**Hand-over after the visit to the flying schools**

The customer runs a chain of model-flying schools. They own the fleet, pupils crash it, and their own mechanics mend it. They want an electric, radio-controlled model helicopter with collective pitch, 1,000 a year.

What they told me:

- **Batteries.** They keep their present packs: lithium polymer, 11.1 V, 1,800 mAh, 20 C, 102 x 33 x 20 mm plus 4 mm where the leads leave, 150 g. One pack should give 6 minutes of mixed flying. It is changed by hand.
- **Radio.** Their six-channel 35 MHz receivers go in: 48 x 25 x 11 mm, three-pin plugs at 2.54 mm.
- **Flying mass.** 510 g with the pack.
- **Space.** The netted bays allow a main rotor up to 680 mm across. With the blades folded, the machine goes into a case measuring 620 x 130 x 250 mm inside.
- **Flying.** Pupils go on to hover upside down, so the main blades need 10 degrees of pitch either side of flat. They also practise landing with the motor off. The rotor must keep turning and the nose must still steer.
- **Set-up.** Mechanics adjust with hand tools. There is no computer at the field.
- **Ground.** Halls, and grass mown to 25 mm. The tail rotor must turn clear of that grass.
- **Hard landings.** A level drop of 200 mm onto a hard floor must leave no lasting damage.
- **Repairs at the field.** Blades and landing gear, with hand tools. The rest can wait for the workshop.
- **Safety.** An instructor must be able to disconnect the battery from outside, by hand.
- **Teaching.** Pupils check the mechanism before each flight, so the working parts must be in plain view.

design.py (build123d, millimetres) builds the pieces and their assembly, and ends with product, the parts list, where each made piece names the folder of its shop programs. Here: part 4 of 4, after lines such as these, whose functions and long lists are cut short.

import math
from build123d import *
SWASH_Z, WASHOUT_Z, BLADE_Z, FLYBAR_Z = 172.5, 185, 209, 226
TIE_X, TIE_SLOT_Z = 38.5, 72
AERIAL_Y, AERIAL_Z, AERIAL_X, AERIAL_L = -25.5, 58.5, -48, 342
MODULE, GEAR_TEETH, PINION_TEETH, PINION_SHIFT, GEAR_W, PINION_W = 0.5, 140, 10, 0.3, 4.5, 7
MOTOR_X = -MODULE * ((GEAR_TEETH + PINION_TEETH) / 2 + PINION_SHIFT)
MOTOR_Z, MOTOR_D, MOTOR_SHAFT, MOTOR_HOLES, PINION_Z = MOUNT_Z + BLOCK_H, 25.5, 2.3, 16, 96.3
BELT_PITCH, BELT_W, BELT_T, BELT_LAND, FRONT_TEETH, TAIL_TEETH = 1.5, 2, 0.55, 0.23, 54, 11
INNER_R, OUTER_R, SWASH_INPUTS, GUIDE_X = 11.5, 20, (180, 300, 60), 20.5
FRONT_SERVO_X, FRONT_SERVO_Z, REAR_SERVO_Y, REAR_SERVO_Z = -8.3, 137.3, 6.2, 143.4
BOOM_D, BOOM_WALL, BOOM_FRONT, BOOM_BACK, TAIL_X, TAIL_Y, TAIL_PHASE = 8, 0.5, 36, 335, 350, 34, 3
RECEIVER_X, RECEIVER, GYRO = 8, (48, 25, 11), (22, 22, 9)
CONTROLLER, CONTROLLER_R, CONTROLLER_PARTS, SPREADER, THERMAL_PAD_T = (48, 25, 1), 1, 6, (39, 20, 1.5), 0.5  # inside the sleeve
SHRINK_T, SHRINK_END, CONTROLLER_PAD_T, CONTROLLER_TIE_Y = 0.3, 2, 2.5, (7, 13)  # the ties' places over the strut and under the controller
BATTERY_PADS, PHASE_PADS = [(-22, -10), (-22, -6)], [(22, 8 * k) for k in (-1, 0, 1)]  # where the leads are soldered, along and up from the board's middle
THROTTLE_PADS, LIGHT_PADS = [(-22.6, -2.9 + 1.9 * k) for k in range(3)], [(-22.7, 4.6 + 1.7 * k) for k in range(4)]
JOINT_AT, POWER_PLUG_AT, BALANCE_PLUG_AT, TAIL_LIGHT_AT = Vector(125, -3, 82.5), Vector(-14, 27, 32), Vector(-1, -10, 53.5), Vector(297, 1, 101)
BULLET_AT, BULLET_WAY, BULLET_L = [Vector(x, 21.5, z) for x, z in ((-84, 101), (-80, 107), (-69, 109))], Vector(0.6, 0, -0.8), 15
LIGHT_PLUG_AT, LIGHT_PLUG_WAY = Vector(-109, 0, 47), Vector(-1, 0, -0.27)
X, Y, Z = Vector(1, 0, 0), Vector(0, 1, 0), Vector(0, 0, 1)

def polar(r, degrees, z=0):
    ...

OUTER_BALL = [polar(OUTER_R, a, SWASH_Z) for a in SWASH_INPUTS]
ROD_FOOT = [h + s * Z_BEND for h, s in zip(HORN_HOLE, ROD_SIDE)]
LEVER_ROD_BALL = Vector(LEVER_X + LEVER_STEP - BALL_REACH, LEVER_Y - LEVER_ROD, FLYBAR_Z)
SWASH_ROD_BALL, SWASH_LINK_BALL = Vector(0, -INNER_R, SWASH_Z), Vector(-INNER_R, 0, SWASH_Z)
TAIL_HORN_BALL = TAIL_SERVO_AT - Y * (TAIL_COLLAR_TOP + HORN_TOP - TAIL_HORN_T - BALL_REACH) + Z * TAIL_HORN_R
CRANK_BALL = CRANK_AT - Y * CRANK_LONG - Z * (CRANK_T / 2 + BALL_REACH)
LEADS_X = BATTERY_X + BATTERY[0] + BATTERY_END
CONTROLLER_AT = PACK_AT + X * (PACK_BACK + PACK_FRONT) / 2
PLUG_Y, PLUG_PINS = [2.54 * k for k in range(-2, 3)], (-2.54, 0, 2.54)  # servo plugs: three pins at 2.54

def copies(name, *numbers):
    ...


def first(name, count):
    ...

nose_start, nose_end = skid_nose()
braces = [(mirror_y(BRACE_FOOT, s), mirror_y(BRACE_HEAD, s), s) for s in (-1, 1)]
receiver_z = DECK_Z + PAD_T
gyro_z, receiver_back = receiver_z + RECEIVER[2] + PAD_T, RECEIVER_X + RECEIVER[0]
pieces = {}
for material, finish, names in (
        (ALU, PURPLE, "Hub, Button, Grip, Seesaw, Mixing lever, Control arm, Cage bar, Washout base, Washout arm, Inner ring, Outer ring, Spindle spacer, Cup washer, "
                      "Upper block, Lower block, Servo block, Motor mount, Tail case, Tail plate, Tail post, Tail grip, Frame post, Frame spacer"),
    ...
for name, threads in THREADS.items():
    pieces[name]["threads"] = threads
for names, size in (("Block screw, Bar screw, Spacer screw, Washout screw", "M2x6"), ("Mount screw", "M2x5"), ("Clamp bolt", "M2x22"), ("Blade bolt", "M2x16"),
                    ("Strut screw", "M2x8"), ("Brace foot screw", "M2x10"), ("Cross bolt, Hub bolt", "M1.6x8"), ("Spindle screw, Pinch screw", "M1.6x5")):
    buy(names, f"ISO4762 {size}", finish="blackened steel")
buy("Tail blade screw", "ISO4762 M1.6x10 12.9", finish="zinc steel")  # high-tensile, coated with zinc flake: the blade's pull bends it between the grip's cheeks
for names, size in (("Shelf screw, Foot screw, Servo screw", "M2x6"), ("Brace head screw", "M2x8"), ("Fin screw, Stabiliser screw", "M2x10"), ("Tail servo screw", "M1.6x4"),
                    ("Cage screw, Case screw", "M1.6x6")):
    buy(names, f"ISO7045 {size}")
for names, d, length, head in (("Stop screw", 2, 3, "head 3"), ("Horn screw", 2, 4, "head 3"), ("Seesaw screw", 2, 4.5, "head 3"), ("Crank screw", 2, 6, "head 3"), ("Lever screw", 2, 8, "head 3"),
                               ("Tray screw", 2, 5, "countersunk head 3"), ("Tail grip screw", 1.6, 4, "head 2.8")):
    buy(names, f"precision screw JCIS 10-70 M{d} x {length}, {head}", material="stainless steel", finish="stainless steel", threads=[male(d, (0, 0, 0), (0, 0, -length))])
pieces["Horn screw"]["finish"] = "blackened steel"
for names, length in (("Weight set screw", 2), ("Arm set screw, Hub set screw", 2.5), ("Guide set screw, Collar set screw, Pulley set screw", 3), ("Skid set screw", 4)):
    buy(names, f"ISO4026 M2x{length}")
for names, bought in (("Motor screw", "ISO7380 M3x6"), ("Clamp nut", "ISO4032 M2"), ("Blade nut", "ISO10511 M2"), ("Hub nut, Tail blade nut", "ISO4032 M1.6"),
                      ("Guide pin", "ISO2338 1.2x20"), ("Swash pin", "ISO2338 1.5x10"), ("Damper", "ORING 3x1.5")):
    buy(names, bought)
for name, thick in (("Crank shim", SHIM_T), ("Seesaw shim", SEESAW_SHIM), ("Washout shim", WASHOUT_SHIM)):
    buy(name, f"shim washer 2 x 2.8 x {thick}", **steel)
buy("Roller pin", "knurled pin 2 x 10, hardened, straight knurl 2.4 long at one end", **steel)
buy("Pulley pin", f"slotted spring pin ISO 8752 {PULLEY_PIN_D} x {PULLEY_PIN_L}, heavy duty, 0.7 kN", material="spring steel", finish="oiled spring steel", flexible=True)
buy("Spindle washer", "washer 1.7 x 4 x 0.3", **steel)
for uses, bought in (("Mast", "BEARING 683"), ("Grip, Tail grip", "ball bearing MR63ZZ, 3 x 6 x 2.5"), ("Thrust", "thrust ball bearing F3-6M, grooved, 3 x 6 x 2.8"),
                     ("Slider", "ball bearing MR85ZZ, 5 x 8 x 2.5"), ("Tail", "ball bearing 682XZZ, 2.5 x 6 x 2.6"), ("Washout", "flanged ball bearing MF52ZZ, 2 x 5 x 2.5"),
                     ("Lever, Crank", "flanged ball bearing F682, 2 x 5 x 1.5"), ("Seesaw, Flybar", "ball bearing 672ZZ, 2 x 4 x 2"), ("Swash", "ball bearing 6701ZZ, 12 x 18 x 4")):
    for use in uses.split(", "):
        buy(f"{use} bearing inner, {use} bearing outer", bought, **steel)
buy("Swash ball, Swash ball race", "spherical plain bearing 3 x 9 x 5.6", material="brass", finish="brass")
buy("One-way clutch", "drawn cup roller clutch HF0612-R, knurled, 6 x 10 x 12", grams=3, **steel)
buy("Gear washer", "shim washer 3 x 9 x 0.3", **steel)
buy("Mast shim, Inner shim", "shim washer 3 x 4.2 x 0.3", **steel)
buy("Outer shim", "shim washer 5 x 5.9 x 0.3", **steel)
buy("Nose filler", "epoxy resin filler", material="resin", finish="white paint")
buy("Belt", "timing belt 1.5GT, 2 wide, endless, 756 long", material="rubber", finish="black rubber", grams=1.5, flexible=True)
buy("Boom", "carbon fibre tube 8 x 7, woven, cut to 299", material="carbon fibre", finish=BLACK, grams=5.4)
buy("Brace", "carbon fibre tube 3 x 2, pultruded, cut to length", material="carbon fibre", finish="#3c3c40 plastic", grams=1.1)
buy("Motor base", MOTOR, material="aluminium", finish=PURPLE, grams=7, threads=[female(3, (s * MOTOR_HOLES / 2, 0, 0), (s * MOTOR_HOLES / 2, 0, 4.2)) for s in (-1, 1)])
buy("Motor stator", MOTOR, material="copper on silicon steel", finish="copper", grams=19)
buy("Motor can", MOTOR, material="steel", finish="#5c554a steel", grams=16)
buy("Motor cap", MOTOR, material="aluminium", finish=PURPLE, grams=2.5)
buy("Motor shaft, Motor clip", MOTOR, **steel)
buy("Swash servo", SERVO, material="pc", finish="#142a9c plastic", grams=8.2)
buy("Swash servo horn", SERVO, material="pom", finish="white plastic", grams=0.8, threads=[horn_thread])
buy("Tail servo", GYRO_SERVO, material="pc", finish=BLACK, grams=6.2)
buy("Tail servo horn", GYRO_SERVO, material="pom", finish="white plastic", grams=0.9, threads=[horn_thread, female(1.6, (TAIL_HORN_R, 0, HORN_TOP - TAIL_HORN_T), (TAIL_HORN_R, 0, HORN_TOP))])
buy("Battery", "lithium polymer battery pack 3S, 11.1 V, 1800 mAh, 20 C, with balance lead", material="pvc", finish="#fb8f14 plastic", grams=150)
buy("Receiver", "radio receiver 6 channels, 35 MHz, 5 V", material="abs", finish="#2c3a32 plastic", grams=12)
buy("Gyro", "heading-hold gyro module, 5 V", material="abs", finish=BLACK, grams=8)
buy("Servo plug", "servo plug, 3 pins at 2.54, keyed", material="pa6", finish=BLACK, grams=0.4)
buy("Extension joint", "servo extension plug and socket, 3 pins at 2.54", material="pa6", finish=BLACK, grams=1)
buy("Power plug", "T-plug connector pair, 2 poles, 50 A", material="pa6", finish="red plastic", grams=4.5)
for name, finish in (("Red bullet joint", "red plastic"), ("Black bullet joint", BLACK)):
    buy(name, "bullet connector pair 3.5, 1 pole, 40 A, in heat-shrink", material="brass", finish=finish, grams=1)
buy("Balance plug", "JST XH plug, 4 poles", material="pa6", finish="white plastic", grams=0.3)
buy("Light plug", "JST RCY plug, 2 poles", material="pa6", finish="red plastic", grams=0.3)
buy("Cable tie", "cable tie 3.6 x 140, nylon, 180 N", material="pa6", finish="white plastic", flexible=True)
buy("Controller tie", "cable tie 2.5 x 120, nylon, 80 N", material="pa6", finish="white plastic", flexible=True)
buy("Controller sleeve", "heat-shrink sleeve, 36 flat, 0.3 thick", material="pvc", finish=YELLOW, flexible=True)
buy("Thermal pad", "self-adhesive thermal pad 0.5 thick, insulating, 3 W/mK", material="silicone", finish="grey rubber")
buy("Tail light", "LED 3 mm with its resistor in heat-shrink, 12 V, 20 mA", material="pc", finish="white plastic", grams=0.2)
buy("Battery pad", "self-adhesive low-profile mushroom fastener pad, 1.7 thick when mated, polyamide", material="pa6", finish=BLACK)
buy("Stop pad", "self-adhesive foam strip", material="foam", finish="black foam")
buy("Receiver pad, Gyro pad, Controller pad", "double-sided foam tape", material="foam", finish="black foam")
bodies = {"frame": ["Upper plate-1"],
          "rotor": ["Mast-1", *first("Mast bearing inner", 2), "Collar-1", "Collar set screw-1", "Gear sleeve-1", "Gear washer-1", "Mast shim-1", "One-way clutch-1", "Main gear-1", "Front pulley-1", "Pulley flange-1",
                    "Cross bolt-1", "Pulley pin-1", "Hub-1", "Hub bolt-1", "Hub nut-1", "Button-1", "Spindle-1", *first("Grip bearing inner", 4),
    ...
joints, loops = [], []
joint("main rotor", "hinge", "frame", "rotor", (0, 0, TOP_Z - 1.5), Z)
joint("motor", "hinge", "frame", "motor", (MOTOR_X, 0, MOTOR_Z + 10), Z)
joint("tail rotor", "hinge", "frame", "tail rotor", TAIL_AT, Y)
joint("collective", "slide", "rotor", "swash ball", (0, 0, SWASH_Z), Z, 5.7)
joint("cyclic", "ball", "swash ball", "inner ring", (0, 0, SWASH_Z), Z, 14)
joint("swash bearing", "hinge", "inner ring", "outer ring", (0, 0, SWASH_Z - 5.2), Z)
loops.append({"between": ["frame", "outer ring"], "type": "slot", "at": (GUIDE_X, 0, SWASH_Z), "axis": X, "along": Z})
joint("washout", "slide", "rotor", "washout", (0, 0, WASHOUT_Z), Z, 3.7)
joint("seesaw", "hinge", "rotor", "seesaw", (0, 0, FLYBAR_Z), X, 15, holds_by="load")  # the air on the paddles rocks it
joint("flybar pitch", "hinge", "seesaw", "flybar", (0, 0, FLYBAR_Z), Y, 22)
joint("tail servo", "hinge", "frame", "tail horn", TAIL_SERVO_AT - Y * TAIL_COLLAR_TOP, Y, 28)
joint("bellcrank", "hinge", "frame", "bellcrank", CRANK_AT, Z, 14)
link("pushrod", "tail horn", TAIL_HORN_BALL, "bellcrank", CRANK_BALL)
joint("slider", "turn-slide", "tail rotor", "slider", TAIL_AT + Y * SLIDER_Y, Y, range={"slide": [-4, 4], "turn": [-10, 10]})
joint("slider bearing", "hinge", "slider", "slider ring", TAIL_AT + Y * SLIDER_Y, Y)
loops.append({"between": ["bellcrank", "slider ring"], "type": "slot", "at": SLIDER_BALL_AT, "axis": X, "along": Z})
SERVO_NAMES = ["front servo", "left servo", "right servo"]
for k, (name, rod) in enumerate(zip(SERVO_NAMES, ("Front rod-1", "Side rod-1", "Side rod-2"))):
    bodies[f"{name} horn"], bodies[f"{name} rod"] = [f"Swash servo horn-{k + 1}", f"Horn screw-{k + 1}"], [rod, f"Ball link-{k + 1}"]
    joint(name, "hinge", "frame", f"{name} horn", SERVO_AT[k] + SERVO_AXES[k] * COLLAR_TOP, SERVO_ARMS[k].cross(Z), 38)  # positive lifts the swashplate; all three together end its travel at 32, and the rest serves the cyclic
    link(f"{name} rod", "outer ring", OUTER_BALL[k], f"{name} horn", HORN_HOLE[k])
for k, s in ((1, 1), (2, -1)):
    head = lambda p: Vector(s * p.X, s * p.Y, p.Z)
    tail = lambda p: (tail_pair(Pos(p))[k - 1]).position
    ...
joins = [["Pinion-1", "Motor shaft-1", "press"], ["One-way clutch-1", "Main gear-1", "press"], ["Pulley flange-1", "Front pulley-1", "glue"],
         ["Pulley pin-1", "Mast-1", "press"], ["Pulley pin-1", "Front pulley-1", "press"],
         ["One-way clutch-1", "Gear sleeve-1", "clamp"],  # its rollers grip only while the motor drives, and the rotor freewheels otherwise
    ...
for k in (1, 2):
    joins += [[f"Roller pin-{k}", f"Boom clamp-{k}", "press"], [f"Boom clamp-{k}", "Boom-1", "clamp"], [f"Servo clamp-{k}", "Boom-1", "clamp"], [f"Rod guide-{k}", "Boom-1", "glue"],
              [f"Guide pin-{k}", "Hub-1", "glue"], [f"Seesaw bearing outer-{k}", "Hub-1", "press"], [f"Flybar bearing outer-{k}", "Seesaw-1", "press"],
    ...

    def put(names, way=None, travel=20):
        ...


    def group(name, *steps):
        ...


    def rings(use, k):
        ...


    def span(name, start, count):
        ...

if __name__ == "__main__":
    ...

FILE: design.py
    def stack(use, k, n, way):
        return [put(c, way, 30) for c in (rings(use, k), f"Outer shim-{n}", rings("Thrust", n), f"Inner shim-{n}", rings(use, k + 2))]

    def screwed_on(piece, start, screws):
        """To the left plate, at once."""
        return put(piece, Y, 30), put(span("Cup washer", start, len(screws)), -Y), put(screws, -Y)

    HALVES = ((1, 1), (2, -1))
    SIDES = ((0, -Y), (1, Y))
    tail_x, tail_z = (polar(1, a - TAIL_PHASE) for a in (0, 90))
    tail_x, tail_z = (Vector(v.X, 0, v.Y) for v in (tail_x, tail_z))
    pushrod_way, nose_way = CRANK_BALL - TAIL_HORN_BALL, nose_end - nose_start
    order = [group("motor", put(["Motor base-1", "Motor stator-1", *bodies["motor"][:4]]), put("Motor mount-1", -Z), put(first("Motor screw", 2), -Z), put("Pinion-1", -Z)),
             group("upper block", put("Upper block-1"), put(rings("Mast", 1), Z)),
             group("lower block", put("Lower block-1"), put(rings("Mast", 2), -Z)),
             group("pulley", put("Front pulley-1"), put("Pulley flange-1", Z)),
             group("gear", put("Main gear-1"), put("One-way clutch-1", -Z), put("Gear sleeve-1", -Z, 25), put("Gear washer-1", Z), put("Mast shim-1", Z)),
             group("slider ring", put("Slider ring-1"), put(rings("Slider", 1), Y), put("Ball stud-18", -Z)),
             group("slider", put("Slider sleeve-1"), put("Slider liner-1", -Y), put("@slider ring", Y), put("Yoke-1", Y),
                   *[put(c, tail_x * s) for k, s in HALVES for c in (f"Tail link-{k}", f"Pivot screw-{k + 2}")]),
             group("bellcrank", put("Bellcrank-1"), put(rings("Crank", 1), -Z), put(rings("Crank", 2), Z)),
             group("controller", put("Controller board-1"), put("Thermal pad-1", X), put("Heat spreader-1", X), {"put": ["Controller sleeve-1"], "in_place": "threaded"}, put("Controller pad-1", Z))]
    for k, s in HALVES:
        rod_way = Vector(s * (LEVER_ROD_BALL.X - SWASH_ROD_BALL.X), s * (LEVER_ROD_BALL.Y - SWASH_ROD_BALL.Y), FLYBAR_Z - SWASH_Z)
        brace_way = braces[k - 1][1] - braces[k - 1][0]
        order += [group(f"boom clamp {k}", put(f"Boom clamp-{k}"), put(f"Belt roller-{k}", -X), put(f"Roller pin-{k}", Z)),
                  group(f"tail plate {k}", put(f"Tail plate-{k}"), put(rings("Tail", k), Y * s)),
                  group(f"tail grip {k}", put(f"Tail grip-{k}"), *stack("Tail grip", k, k + 2, tail_z * s)),
                  group(f"washout arm {k}", put(f"Washout arm-{k}"), put(rings("Washout", k), -Y * s),
                        *[put(c, Y * s) for c in (f"Ball stud-{13 + k}", f"Looped link-{k}", f"Radius link-{k}", f"Pivot screw-{k}")]),
                  group(f"long rod {k}", put(f"Long rod-{k}"), put(f"Ball link-{3 + k}", -rod_way), put(f"Ball link-{5 + k}", rod_way)),
                  group(f"lever {k}", put(f"Mixing lever-{k}"), put(rings("Lever", k), -X * s), put(rings("Lever", k + 2), X * s),
                        put(f"Ball stud-{9 + k}", X * s), put(f"Ball stud-{11 + k}", -X * s), put(f"@long rod {k}", -X * s)),
                  group(f"control arm {k}", put(f"Control arm-{k}"), put(f"Cage bar-{k}", Y * s), put(f"Cage screw-{k}", -Y * s)),
                  group(f"grip {k}", put(f"Grip-{k}"), *stack("Grip", k, k, X * s), put(f"Ball stud-{7 + k}", -X * s)),
                  group(f"blade {k}", put(f"Main blade-{k}"), put(f"Nose weight-{k}", -Z), {"put": [f"Nose filler-{k}"], "in_place": "poured"}, put(f"Root plate-{k}", -Z), put(f"Root plate-{k + 2}", Z)),
                  group(f"brace {k}", put(f"Brace-{k}"), put(f"Brace end-{2 * k - 1}", -brace_way), put(f"Brace end-{2 * k}", brace_way)),
                  group(f"rear servo {k}", put([f"Swash servo-{k + 1}", f"Swash servo horn-{k + 1}"]), put(f"Horn screw-{k + 1}", -X))]
    order += [
        group("tail hub", put("Tail hub-1"),
              *[step for k, s in HALVES for step in (*[put(c, tail_z * s) for c in (f"@tail grip {k}", f"Spindle washer-{k + 2}", f"Tail grip screw-{k}", f"Tail blade-{k}")],
                                                     put(f"Tail blade screw-{k}", -Y), put(f"Tail blade nut-{k}", Y))]),
        group("tail servo", put(["Tail servo-1", "Tail servo horn-1"]), put("Horn screw-4", -Y)),
        group("tail", put("Boom-1"), *[put(c, X, 280) for c in ("Servo clamp-2", "Servo clamp-1", "Rod guide-1", "Rod guide-2", "Tail case-1")],
              put("Pinch screw-3", -Y), put("@tail plate 1", -Y), put(first("Case screw", 2), -Y), put("Tail flange-1", Y), put("Tail pulley-1", Y), {"put": ["Belt-1"], "in_place": "threaded"},
              put("@tail plate 2", Y), put(copies("Case screw", 4, 5), Y), put("Tail shaft-1", Y, 50), put("Pulley set screw-1", tail_x), put("Tail post-1", X),
              put("Case screw-3", -Y), put("Case screw-6", Y), put("@slider", Y, 30), put("@tail hub", Y), put("Hub set screw-1", tail_x),
              *[put(f"Ball stud-{18 + k}", tail_x * s) for k, s in HALVES], put("Crank shim-1", -Z), put("@bellcrank", -Z), put("Crank screw-1", -Z),
              put(first("Pinch screw", 2), Y), {"put": ["@tail servo"], "path": [-Y * 0.01, Y * 3.5, -Z * 40]}, put(first("Tail servo screw", 2), Y),
              put("Fin cap-1", Y), put("Fin saddle-1", -Y), put("Fin-1", -Y), put(first("Fin screw", 2), -Y),
              put("Brace cap-1", -Z), put("Fin saddle-2", Z), put("Stabiliser-1", Z), put(first("Stabiliser screw", 2), Z),
              put("Pushrod-1", pushrod_way, 280), put("Ball link-8", -pushrod_way, 8), put("Ball link-9", pushrod_way), put("Ball stud-16", Y), put("Ball stud-17", -Z)),
        group("battery tray", put("Battery tray-1"), put("Battery stop-1", Z), put(first("Stop screw", 2), -Z), put("Stop pad-1", -X)),
        group("lower frame", put("Lower plate-1"),
              *[step for k in (1, 2, 3) for step in (put(f"Cross bar-{k}", Y), put(f"Cup washer-{28 + k}", -Y), put(f"Bar screw-{k}", -Y))],
              put("@battery tray", Z, 40), put(first("Tray screw", 4), Z, 40), put("Bottom plate-1", Z, 40), put(copies("Tray screw", 5, 6), Z, 40), put("Cross bar-4", -Z),
              put(copies("Tray screw", 7, 8), Z, 40), put(["Battery pad-1", "Receiver pad-1"], Z, 40), *[put(c, Z, 40) for c in ("Receiver-1", "Gyro pad-1", "Gyro-1")]),
        group("outer ring", put("Outer ring-1"), put(rings("Swash", 1), Z), put("Swash pin-1", X)),
        group("washout", put("Washout base-1"), *[put(c, -Y * s) for k, s in HALVES for c in (f"Washout shim-{k}", f"@washout arm {k}", f"Washout screw-{k}")]),
        group("swashplate", put("Inner ring-1"), put(["Swash ball-1", "Swash ball race-1"], Z), put("@washout", Z), *[put(f"Ball stud-{5 + k}", -X * s) for k, s in HALVES], put("@outer ring", -Z)),
        group("head", put("Hub-1"), put(first("Guide pin", 2), -Z), put("Button-1", Z), put("Seesaw-1", -Y, 30),
              *[put(c, X * s) for k, s in HALVES for c in (f"Seesaw shim-{k}", rings("Seesaw", k), f"Seesaw screw-{k}", f"Lever spacer-{k}", f"@lever {k}", f"Lever screw-{k}")],
              *[put(rings("Flybar", k), -Y * s) for k, s in HALVES]),

        # the left plate lies on its face; the clamp's bolts stand up through it and guide both halves, and later the right plate
        put("Upper plate-1"), *screwed_on("@upper block", 1, first("Block screw", 3)), *screwed_on("@lower block", 4, copies("Block screw", 4, 5)),
        *screwed_on("Servo block-1", 6, ["Block screw-6"]), *screwed_on("@motor", 7, first("Mount screw", 2)),
        *[step for k in range(1, 5) for step in (put(f"Frame post-{k}", Y), put(f"Frame spacer-{k}", -Y))],
        put(span("Cup washer", 17, 4), -Y), put(first("Clamp bolt", 4), -Y, 30), *[put(c, Y, 30) for c in ("@boom clamp 1", "@tail", "@boom clamp 2", "@pulley")],
        put("@gear", -Z, 30), put("Mast-1", Z, 80), put("Cross bolt-1", -Y), put("Pulley pin-1", Y), put("Collar-1", Z, 60), put("Collar set screw-1", Y),
        put("Swash servo-1", -Y), put(first("Servo screw", 2), -Y), put(first("Servo nut", 2), Y), put("Swash servo horn-1", Y), put("Horn screw-1", Y),
        put("Upper plate-2", Y, 40), put(span("Cup washer", 9, 8), Y), put([*span("Block screw", 7, 6), *span("Mount screw", 3, 2)], Y),
        put(first("Clamp nut", 4), Y), put(span("Frame spacer", 5, 4), Y),
        put("@swashplate", Z, 50), {"put": ["Swash guide-1"], "path": [Z * 6, X * 20]}, put("Guide set screw-1", X),
        *[put(f"@rear servo {k}", -Y * s) for k, s in HALVES], put(span("Servo screw", 3, 4), X, 25), put("Shelf-1", X, 30), put(first("Shelf screw", 2), Z),
        *[step for (n, way), half in zip(SIDES, ("@lower frame", "Lower plate-2")) for step in (
            put(half, way, 50), put(span("Cup washer", 21 + 4 * n, 4), way), put(span("Spacer screw", 1 + 4 * n, 4), way))],
        put(span("Cup washer", 32, 3), Y), put(span("Bar screw", 4, 3), Y), {"put": ["Cable tie-1"], "in_place": "tied"},
        put(first("Strut foot", 4), -Z), *[put(span("Foot screw", 1 + 2 * n, 2), way) for n, way in SIDES],
        put(first("Strut", 2), -Z), put(first("Strut screw", 4), -Z), put(first("Skid", 2), -X, 160), *[put(span("Skid set screw", 1 + 2 * n, 2), way) for n, way in SIDES],
        put(copies("Skid ring", 3, 4), X, 40), *[{"put": [f"Skid ring-{k}"], "along": f"Skid-{k}"} for k in (1, 2)],
        put(first("Skid cap", 2), X), put(copies("Skid cap", 3, 4), nose_way), put("Aerial tube-1", X, 100),
        put("@controller", -Z, 30), *[{"put": [c], "in_place": "tied"} for c in first("Controller tie", 2)],
        put("@head", Z, 70), put("Hub bolt-1", -Y), {"put": ["Hub nut-1"], "path": [Y * 2.5, (X + Y) * 20]}, *[put(f"Ball stud-{3 + k}", -Y * s) for k, s in HALVES], put("Flybar-1", -Y, 130),
        *[step for k, s in HALVES for step in (put(f"@control arm {k}", -Y * s, 120), put(f"Arm set screw-{k}", Z), put(f"Flybar weight-{k}", -Y * s, 25), put(f"Weight set screw-{k}", Z),
                                               put(f"Paddle-{k}", -Y * s), put(f"Damper-{k}", X * s))],
        put("Spindle-1", X, 50),
        *[put(c, X * s, 30) for k, s in HALVES for c in (f"Spindle spacer-{k}", f"Pitch link-{k}", f"@grip {k}", f"Spindle washer-{k}", f"Spindle screw-{k}", f"@blade {k}")],
        put(first("Blade bolt", 2), Z), put(first("Blade nut", 2), -Z),
        *[step for k, rod in enumerate(("Front rod-1", "Side rod-1", "Side rod-2")) for step in (
            {"put": [rod], "in_place": "threaded"}, put(f"Ball link-{k + 1}", OUTER_BALL[k] - ROD_FOOT[k], 8), put(f"Ball stud-{k + 1}", polar(1, SWASH_INPUTS[k])))],
        *[put(c, -Y * s) for k, s in HALVES for c in (f"@brace {k}", [f"Brace foot screw-{k}", f"Brace head screw-{k}"])],
        *[put(c, X, 10) for c in first("Servo plug", 5)], put("Extension joint-1", -Z, 40), {"put": ["Battery-1"], "path": [Z * 1.5, -X * 80]}, put("Power plug-1", Y, 40),
        put(["Red bullet joint-1", *first("Black bullet joint", 2)], Y), put("Balance plug-1", -Z), put("Light plug-1", -X), put("Tail light-1", Y)]

    # ============================================================ wiring
    cables = []

    def wire(d, colour, *points):
        points = [Vector(p) for p in points]
        ways = [((points[min(k + 1, len(points) - 1)] - p).normalized() if k + 1 < len(points) else Vector()) + ((p - points[k - 1]).normalized() if k else Vector()) for k, p in enumerate(points)]
        cables.append({"d": d, "finish": f"{colour} plastic", "through": [["frame", p, way.normalized()] for p, way in zip(points, ways)]})

    def ribbon(colours, *points):
        """Three cores side by side; each point comes with the way in which they spread."""
        for k, colour in enumerate(colours):
            wire(1.1, colour, *[Vector(p) + Vector(spread) * (k - 1) * 1.1 for p, spread in points])

    def into_plug(k):
        return [((receiver_back + 9 + x, PLUG_Y[k], receiver_z + 5.5), -Z * w) for x, w in ((3, 1.6), (0, 2.3))]

    SERVO_CORES, TAIL_CORES = ("#5a2a14", "#e8401c", "#f47a20"), ("black", "#b01820", "white")
    slant = Vector(0.6, 0, 0.8)

    def on_board(place, rise=0):
        """A lead that comes in at the sleeve's nearer end, this much higher than its pad, and turns down to it."""
        along, up = place
        inward, mouth = -math.copysign(1, along), math.copysign(CONTROLLER[0] / 2 + SHRINK_END + 0.5, along)
        return [CONTROLLER_AT + Vector(-CONTROLLER[2] - off, y, up + z) for off, y, z in ((2.8, mouth, rise), (2.2, along - inward * 0.9, rise / 4), (0, along, 0))]

    ribbon(SERVO_CORES, ((-8.3, -24, 143.4), X), ((-8, -25, 146), X), ((-4, -31, 146), slant), ((8, -28, 134.5), slant), ((27, -22, 116.5), slant), ((46, -22.5, 102.5), slant),
           ((62, -19, 95), slant), ((73, -16, 83), X), ((73, -11, 75), Vector(0.7, 0, -0.7)), *into_plug(0))  # outboard of the tail servo's horn, and in below its sweep
    for s, k in ((-1, 1), (1, 3)):
        ribbon(SERVO_CORES, ((39.4, s * REAR_SERVO_Y, 149.5), X), ((39.4, s * 7, 152.5), X), ((39.4, s * 11.5, 155), X), ((39, s * 16, 149), X), ((39, s * 15.5, 130), X), ((45, s * 13.5, 116), slant),
               ((58, s * 13, 107.5), slant), ((69, s * 7, 95), X), ((75, s * 3, 82), X), ((75, PLUG_Y[k], 75.5), Vector(0.7, 0, -0.7)), *into_plug(k))
    ribbon(TAIL_CORES, ((81, 11.5, 91.5), Y), ((78, 12, 92), Y), ((75, 13, 97), Y), ((82, 12, 102), Y), ((105, 7, 103.5), Y), ((132, 1, 104), Z), ((148, -2, 95), X), ((139, -3, 87.3), -Z),
           (JOINT_AT + Vector(7, 0, 4.3), -Z))
    ribbon(TAIL_CORES, (JOINT_AT + Vector(-7, 0, 4.3), Z), ((108, 1, 83), Z), ((88, 8, 77), Z), ((70, 9.5, 81), Z), ((58, 8.5, 83), Z), ((TIE_X + 2 + GYRO[0] / 2, 8, 83), Z))
    ribbon(TAIL_CORES, ((TIE_X + 2 + GYRO[0] / 2, 0, 84), Y), ((60, 0, 84), Y), ((67, 0, 83), Y), ((79, 0, 79), Y), ((82, 0, 73), Y), ((76, 0, 70), -Z), *into_plug(2))
    mouth, bend, pad_at = on_board(THROTTLE_PADS[1])
    ribbon(TAIL_CORES, (pad_at, Z * 1.73), (bend, Z * 1.4), (mouth, Z), ((-39, -29.5, 41), Z), ((-33, -26, 43.5), Z), ((-30, -15, 50), Z), ((-22, -2, 55), Vector(0, -0.7, 0.7)), ((-6, 3, 58), -Y),
           ((14, 3, 59.3), -Y), ((26, 4, 61.5), -Y), ((38.5, 4, 62.3), -Y), ((50, 4, 60), -Y), ((72, 6, 63), -Y), ((91, 7, 67), -Y), ((88, 6, 73), -Z), *into_plug(4))
    for colour, s in (("red", 1), ("black", -1)):
        wire(2.6, colour, (LEADS_X, 3 + s * 3, 81 - s * 2), (-6, 5 + s * 3, 81 - s * 2), (1 + s * 2, 16, 79 - s * 2), (-2 + s * 2, 26, 69), (-11 + s * 3, 27, 55), POWER_PLUG_AT + Vector(s * 3, 0, 16))
        wire(2.6, colour, POWER_PLUG_AT + Vector(s * 3, 0, 0), (-14 + s * 3, 25, 27), (-14 + s * 3, 14, 26), (-17 + s * 3, -6, 36), (-23 + s * 2, -24, 38 - s), (-33, -33, 35 - s * 2), (-41, -32, 34 - s * 1.8),
             *on_board(BATTERY_PADS[s < 0], 0.7))
    for k, colour in enumerate(("red", "black", "#2a5fb0")):
        d = 2.2 * (k - 1)
        joint_in, joint_out = BULLET_AT[k], BULLET_AT[k] + BULLET_WAY * BULLET_L
        wire(2, colour, Vector(MOTOR_X, 0, MOTOR_Z) + polar(12.5, 135 - 4.5 * d, 2), (-53, 10.5 + d * 1.2, 112.6), (-64, 6 + d * 1.2, 113.5 + d), joint_in - BULLET_WAY * 9 + Vector(3, -11, 3), joint_in - BULLET_WAY * 6 - Y * 2, joint_in)
        wire(2, "red" if k == 0 else "black", joint_out, joint_out + BULLET_WAY * 5 + Y, (-59 + d * 2, 23.5, 77), (-55 + d, 22.5, 62), (-55.5 + d, 25, 49 + d), (-48, 29.5 - d * 0.4, 40 + d * 2),
             *on_board(PHASE_PADS[k], -1.2 - d * 1.1))
    for k, colour in enumerate(("black", "#e0d030", "#2a8a3a", "red")):
        d = 1.2 * (k - 1.5)
        wire(1, colour, (LEADS_X, -6, 82 + d), (-7 + d * 0.5, -6, 81.5 + d), (-1.5 + d, -10, 75), (-1 + d * 0.5, -10 + d * 1.5, 67), BALANCE_PLUG_AT + Vector(0, d * 2, 7))
    for k, (colour, tail_colour, s) in enumerate((("#b03040", "#b01820", 1), ("#3040a0", "white", -1))):
        wire(0.7, colour, *on_board(LIGHT_PADS[k], -1.5)[::-1], (-47, -28.5, 44.5 - s * 0.5), (-53, -23, 44.5 - s * 0.5), (-62, -9, 44.5 + s * 0.5), (-80, -1, 45 + s * 0.5), (-98, s * 0.6, 49), LIGHT_PLUG_AT + Z * s * 1.2)
        wire(0.7, tail_colour, *on_board(LIGHT_PADS[k + 2], -2.2)[::-1], *[Vector(p) - Z * s * 0.4 for p in (
            (-38, -27.5, 47), (-35, -22, 49), (-34, 0, 52.5), (-32, 17, 54), (-14, 21, 58.5), (10, 22.5, 60.5), (29.5, 23, 61.5), (50, 22, 59), (70, 20, 64.5), (140, 16.5, 83), (215, 12.5, 101.5),
            (233, 8, 104.5), (250, 3, 106.5), (267.5, 2.5, 105.5), (285, 1.5, 102.5), TAIL_LIGHT_AT - X * 4, TAIL_LIGHT_AT)])
    turns = [p for z, y, gap in ((48, 31.3, (-27.8, 49.2)), (50.5, 29.8, (-26.9, 50.4)))  # each passes the gap between the front strut and the controller's sleeve
             for p in ((29, -y - 3.6, z), (-46, -y - 3.2, z + 0.6), (-51, -y, z + 1), *[(x, *gap) for x in (-48, -44, -36)], (29, -y + 5, z + 1.8), (35.5, -y + 1, z + 2.2))]
    wire(0.8, "#f05a1e", (RECEIVER_X, -9, 73), (5, -11, 72.5), (3.5, -15, 68), (4.5, -15, 60), (14, -18, 54.5), (30, -21.5, 51), (36, -28, 48), *turns, (29, -31.3, 53), (-46, -30.9, 53.6), (-52, -28.5, 55),
         (-53, AERIAL_Y, 57.5), (AERIAL_X, AERIAL_Y, AERIAL_Z), *[(AERIAL_X + x, AERIAL_Y, AERIAL_Z) for x in (10, AERIAL_L - 10, AERIAL_L)], (303, -25, 53), (315, -24, 37), (321, -24, 27))

    product = {
        "name": "Collective-pitch model helicopter",
        "yearly": 1000,
        "pieces": pieces, "bodies": bodies, "joins": joins, "joints": joints, "loops": loops,
        "couples": [{"follows": "motor", "drive": "main rotor", "ratio": -GEAR_TEETH / PINION_TEETH, "between": ["Pinion-1", "Main gear-1"]},
                    {"follows": "tail rotor", "drive": "main rotor", "ratio": -FRONT_TEETH / TAIL_TEETH, "between": ["Tail pulley-1", "Front pulley-1"], "belt": "Belt-1"}],
        "drives": [{"joint": "main rotor", "by": ["Motor stator-1", "Motor can-1"], "rated": 0.38, "peak": 0.58, "speed": 14400},
                   *[{"joint": name, "by": [f"Swash servo-{k + 1}", f"Swash servo horn-{k + 1}"], "rated": 0.05, "peak": 0.15, "speed": 500} for k, name in enumerate(SERVO_NAMES)],
                   {"joint": "tail servo", "by": ["Tail servo-1", "Tail servo horn-1"], "rated": 0.04, "peak": 0.12, "speed": 600}],
        # 11.1 V, 30 A: battery -> T-plug (the isolator) -> 30 A fuse and shunt on the controller board, 2.6 mm leads; a 0.5 A fuse feeds the light plug and the tail light
        # three phases, 18 A: controller -> bullet joints -> motor, 2 mm leads; the motor has no sensor and no brake
        # 5 V, 5 A: the controller's converter -> throttle lead -> receiver -> three swash servos (0.7 A each at stall) and gyro -> extension -> tail servo (0.8 A): 3 A with all four stalled
        # 5 V, 80 mA: a regulator of its own -> the controller's processor and current amplifier
        # stop: the controller's program arms at low throttle only, eases off above 20 A or 100 C, and cuts the motor on throttle hold, lost signal or low voltage; once the motor has run, 20 s of hold lock it off until the pack is replugged, and it beeps; the pack has no protection board of its own
        "cables": cables,
        "balances": True,
        "order": order,
        "show": [{"move": {**{name: 20 for name in SERVO_NAMES}, "tail servo": 24}, "seconds": 1},
                 {"move": {"front servo": -2, "left servo": -18, "right servo": 14, "tail servo": -24}, "seconds": 1},
                 {"move": {"main rotor": -360, "front servo": 8, "left servo": 20, "right servo": -4, "tail servo": 10}, "seconds": 2},
                 {"move": {"main rotor": -1080, **{name: 12 for name in SERVO_NAMES}, "tail servo": 6}, "seconds": 2, "steady": True}],
        "spec": {"grams": 510, "volts": 11.1},
    }
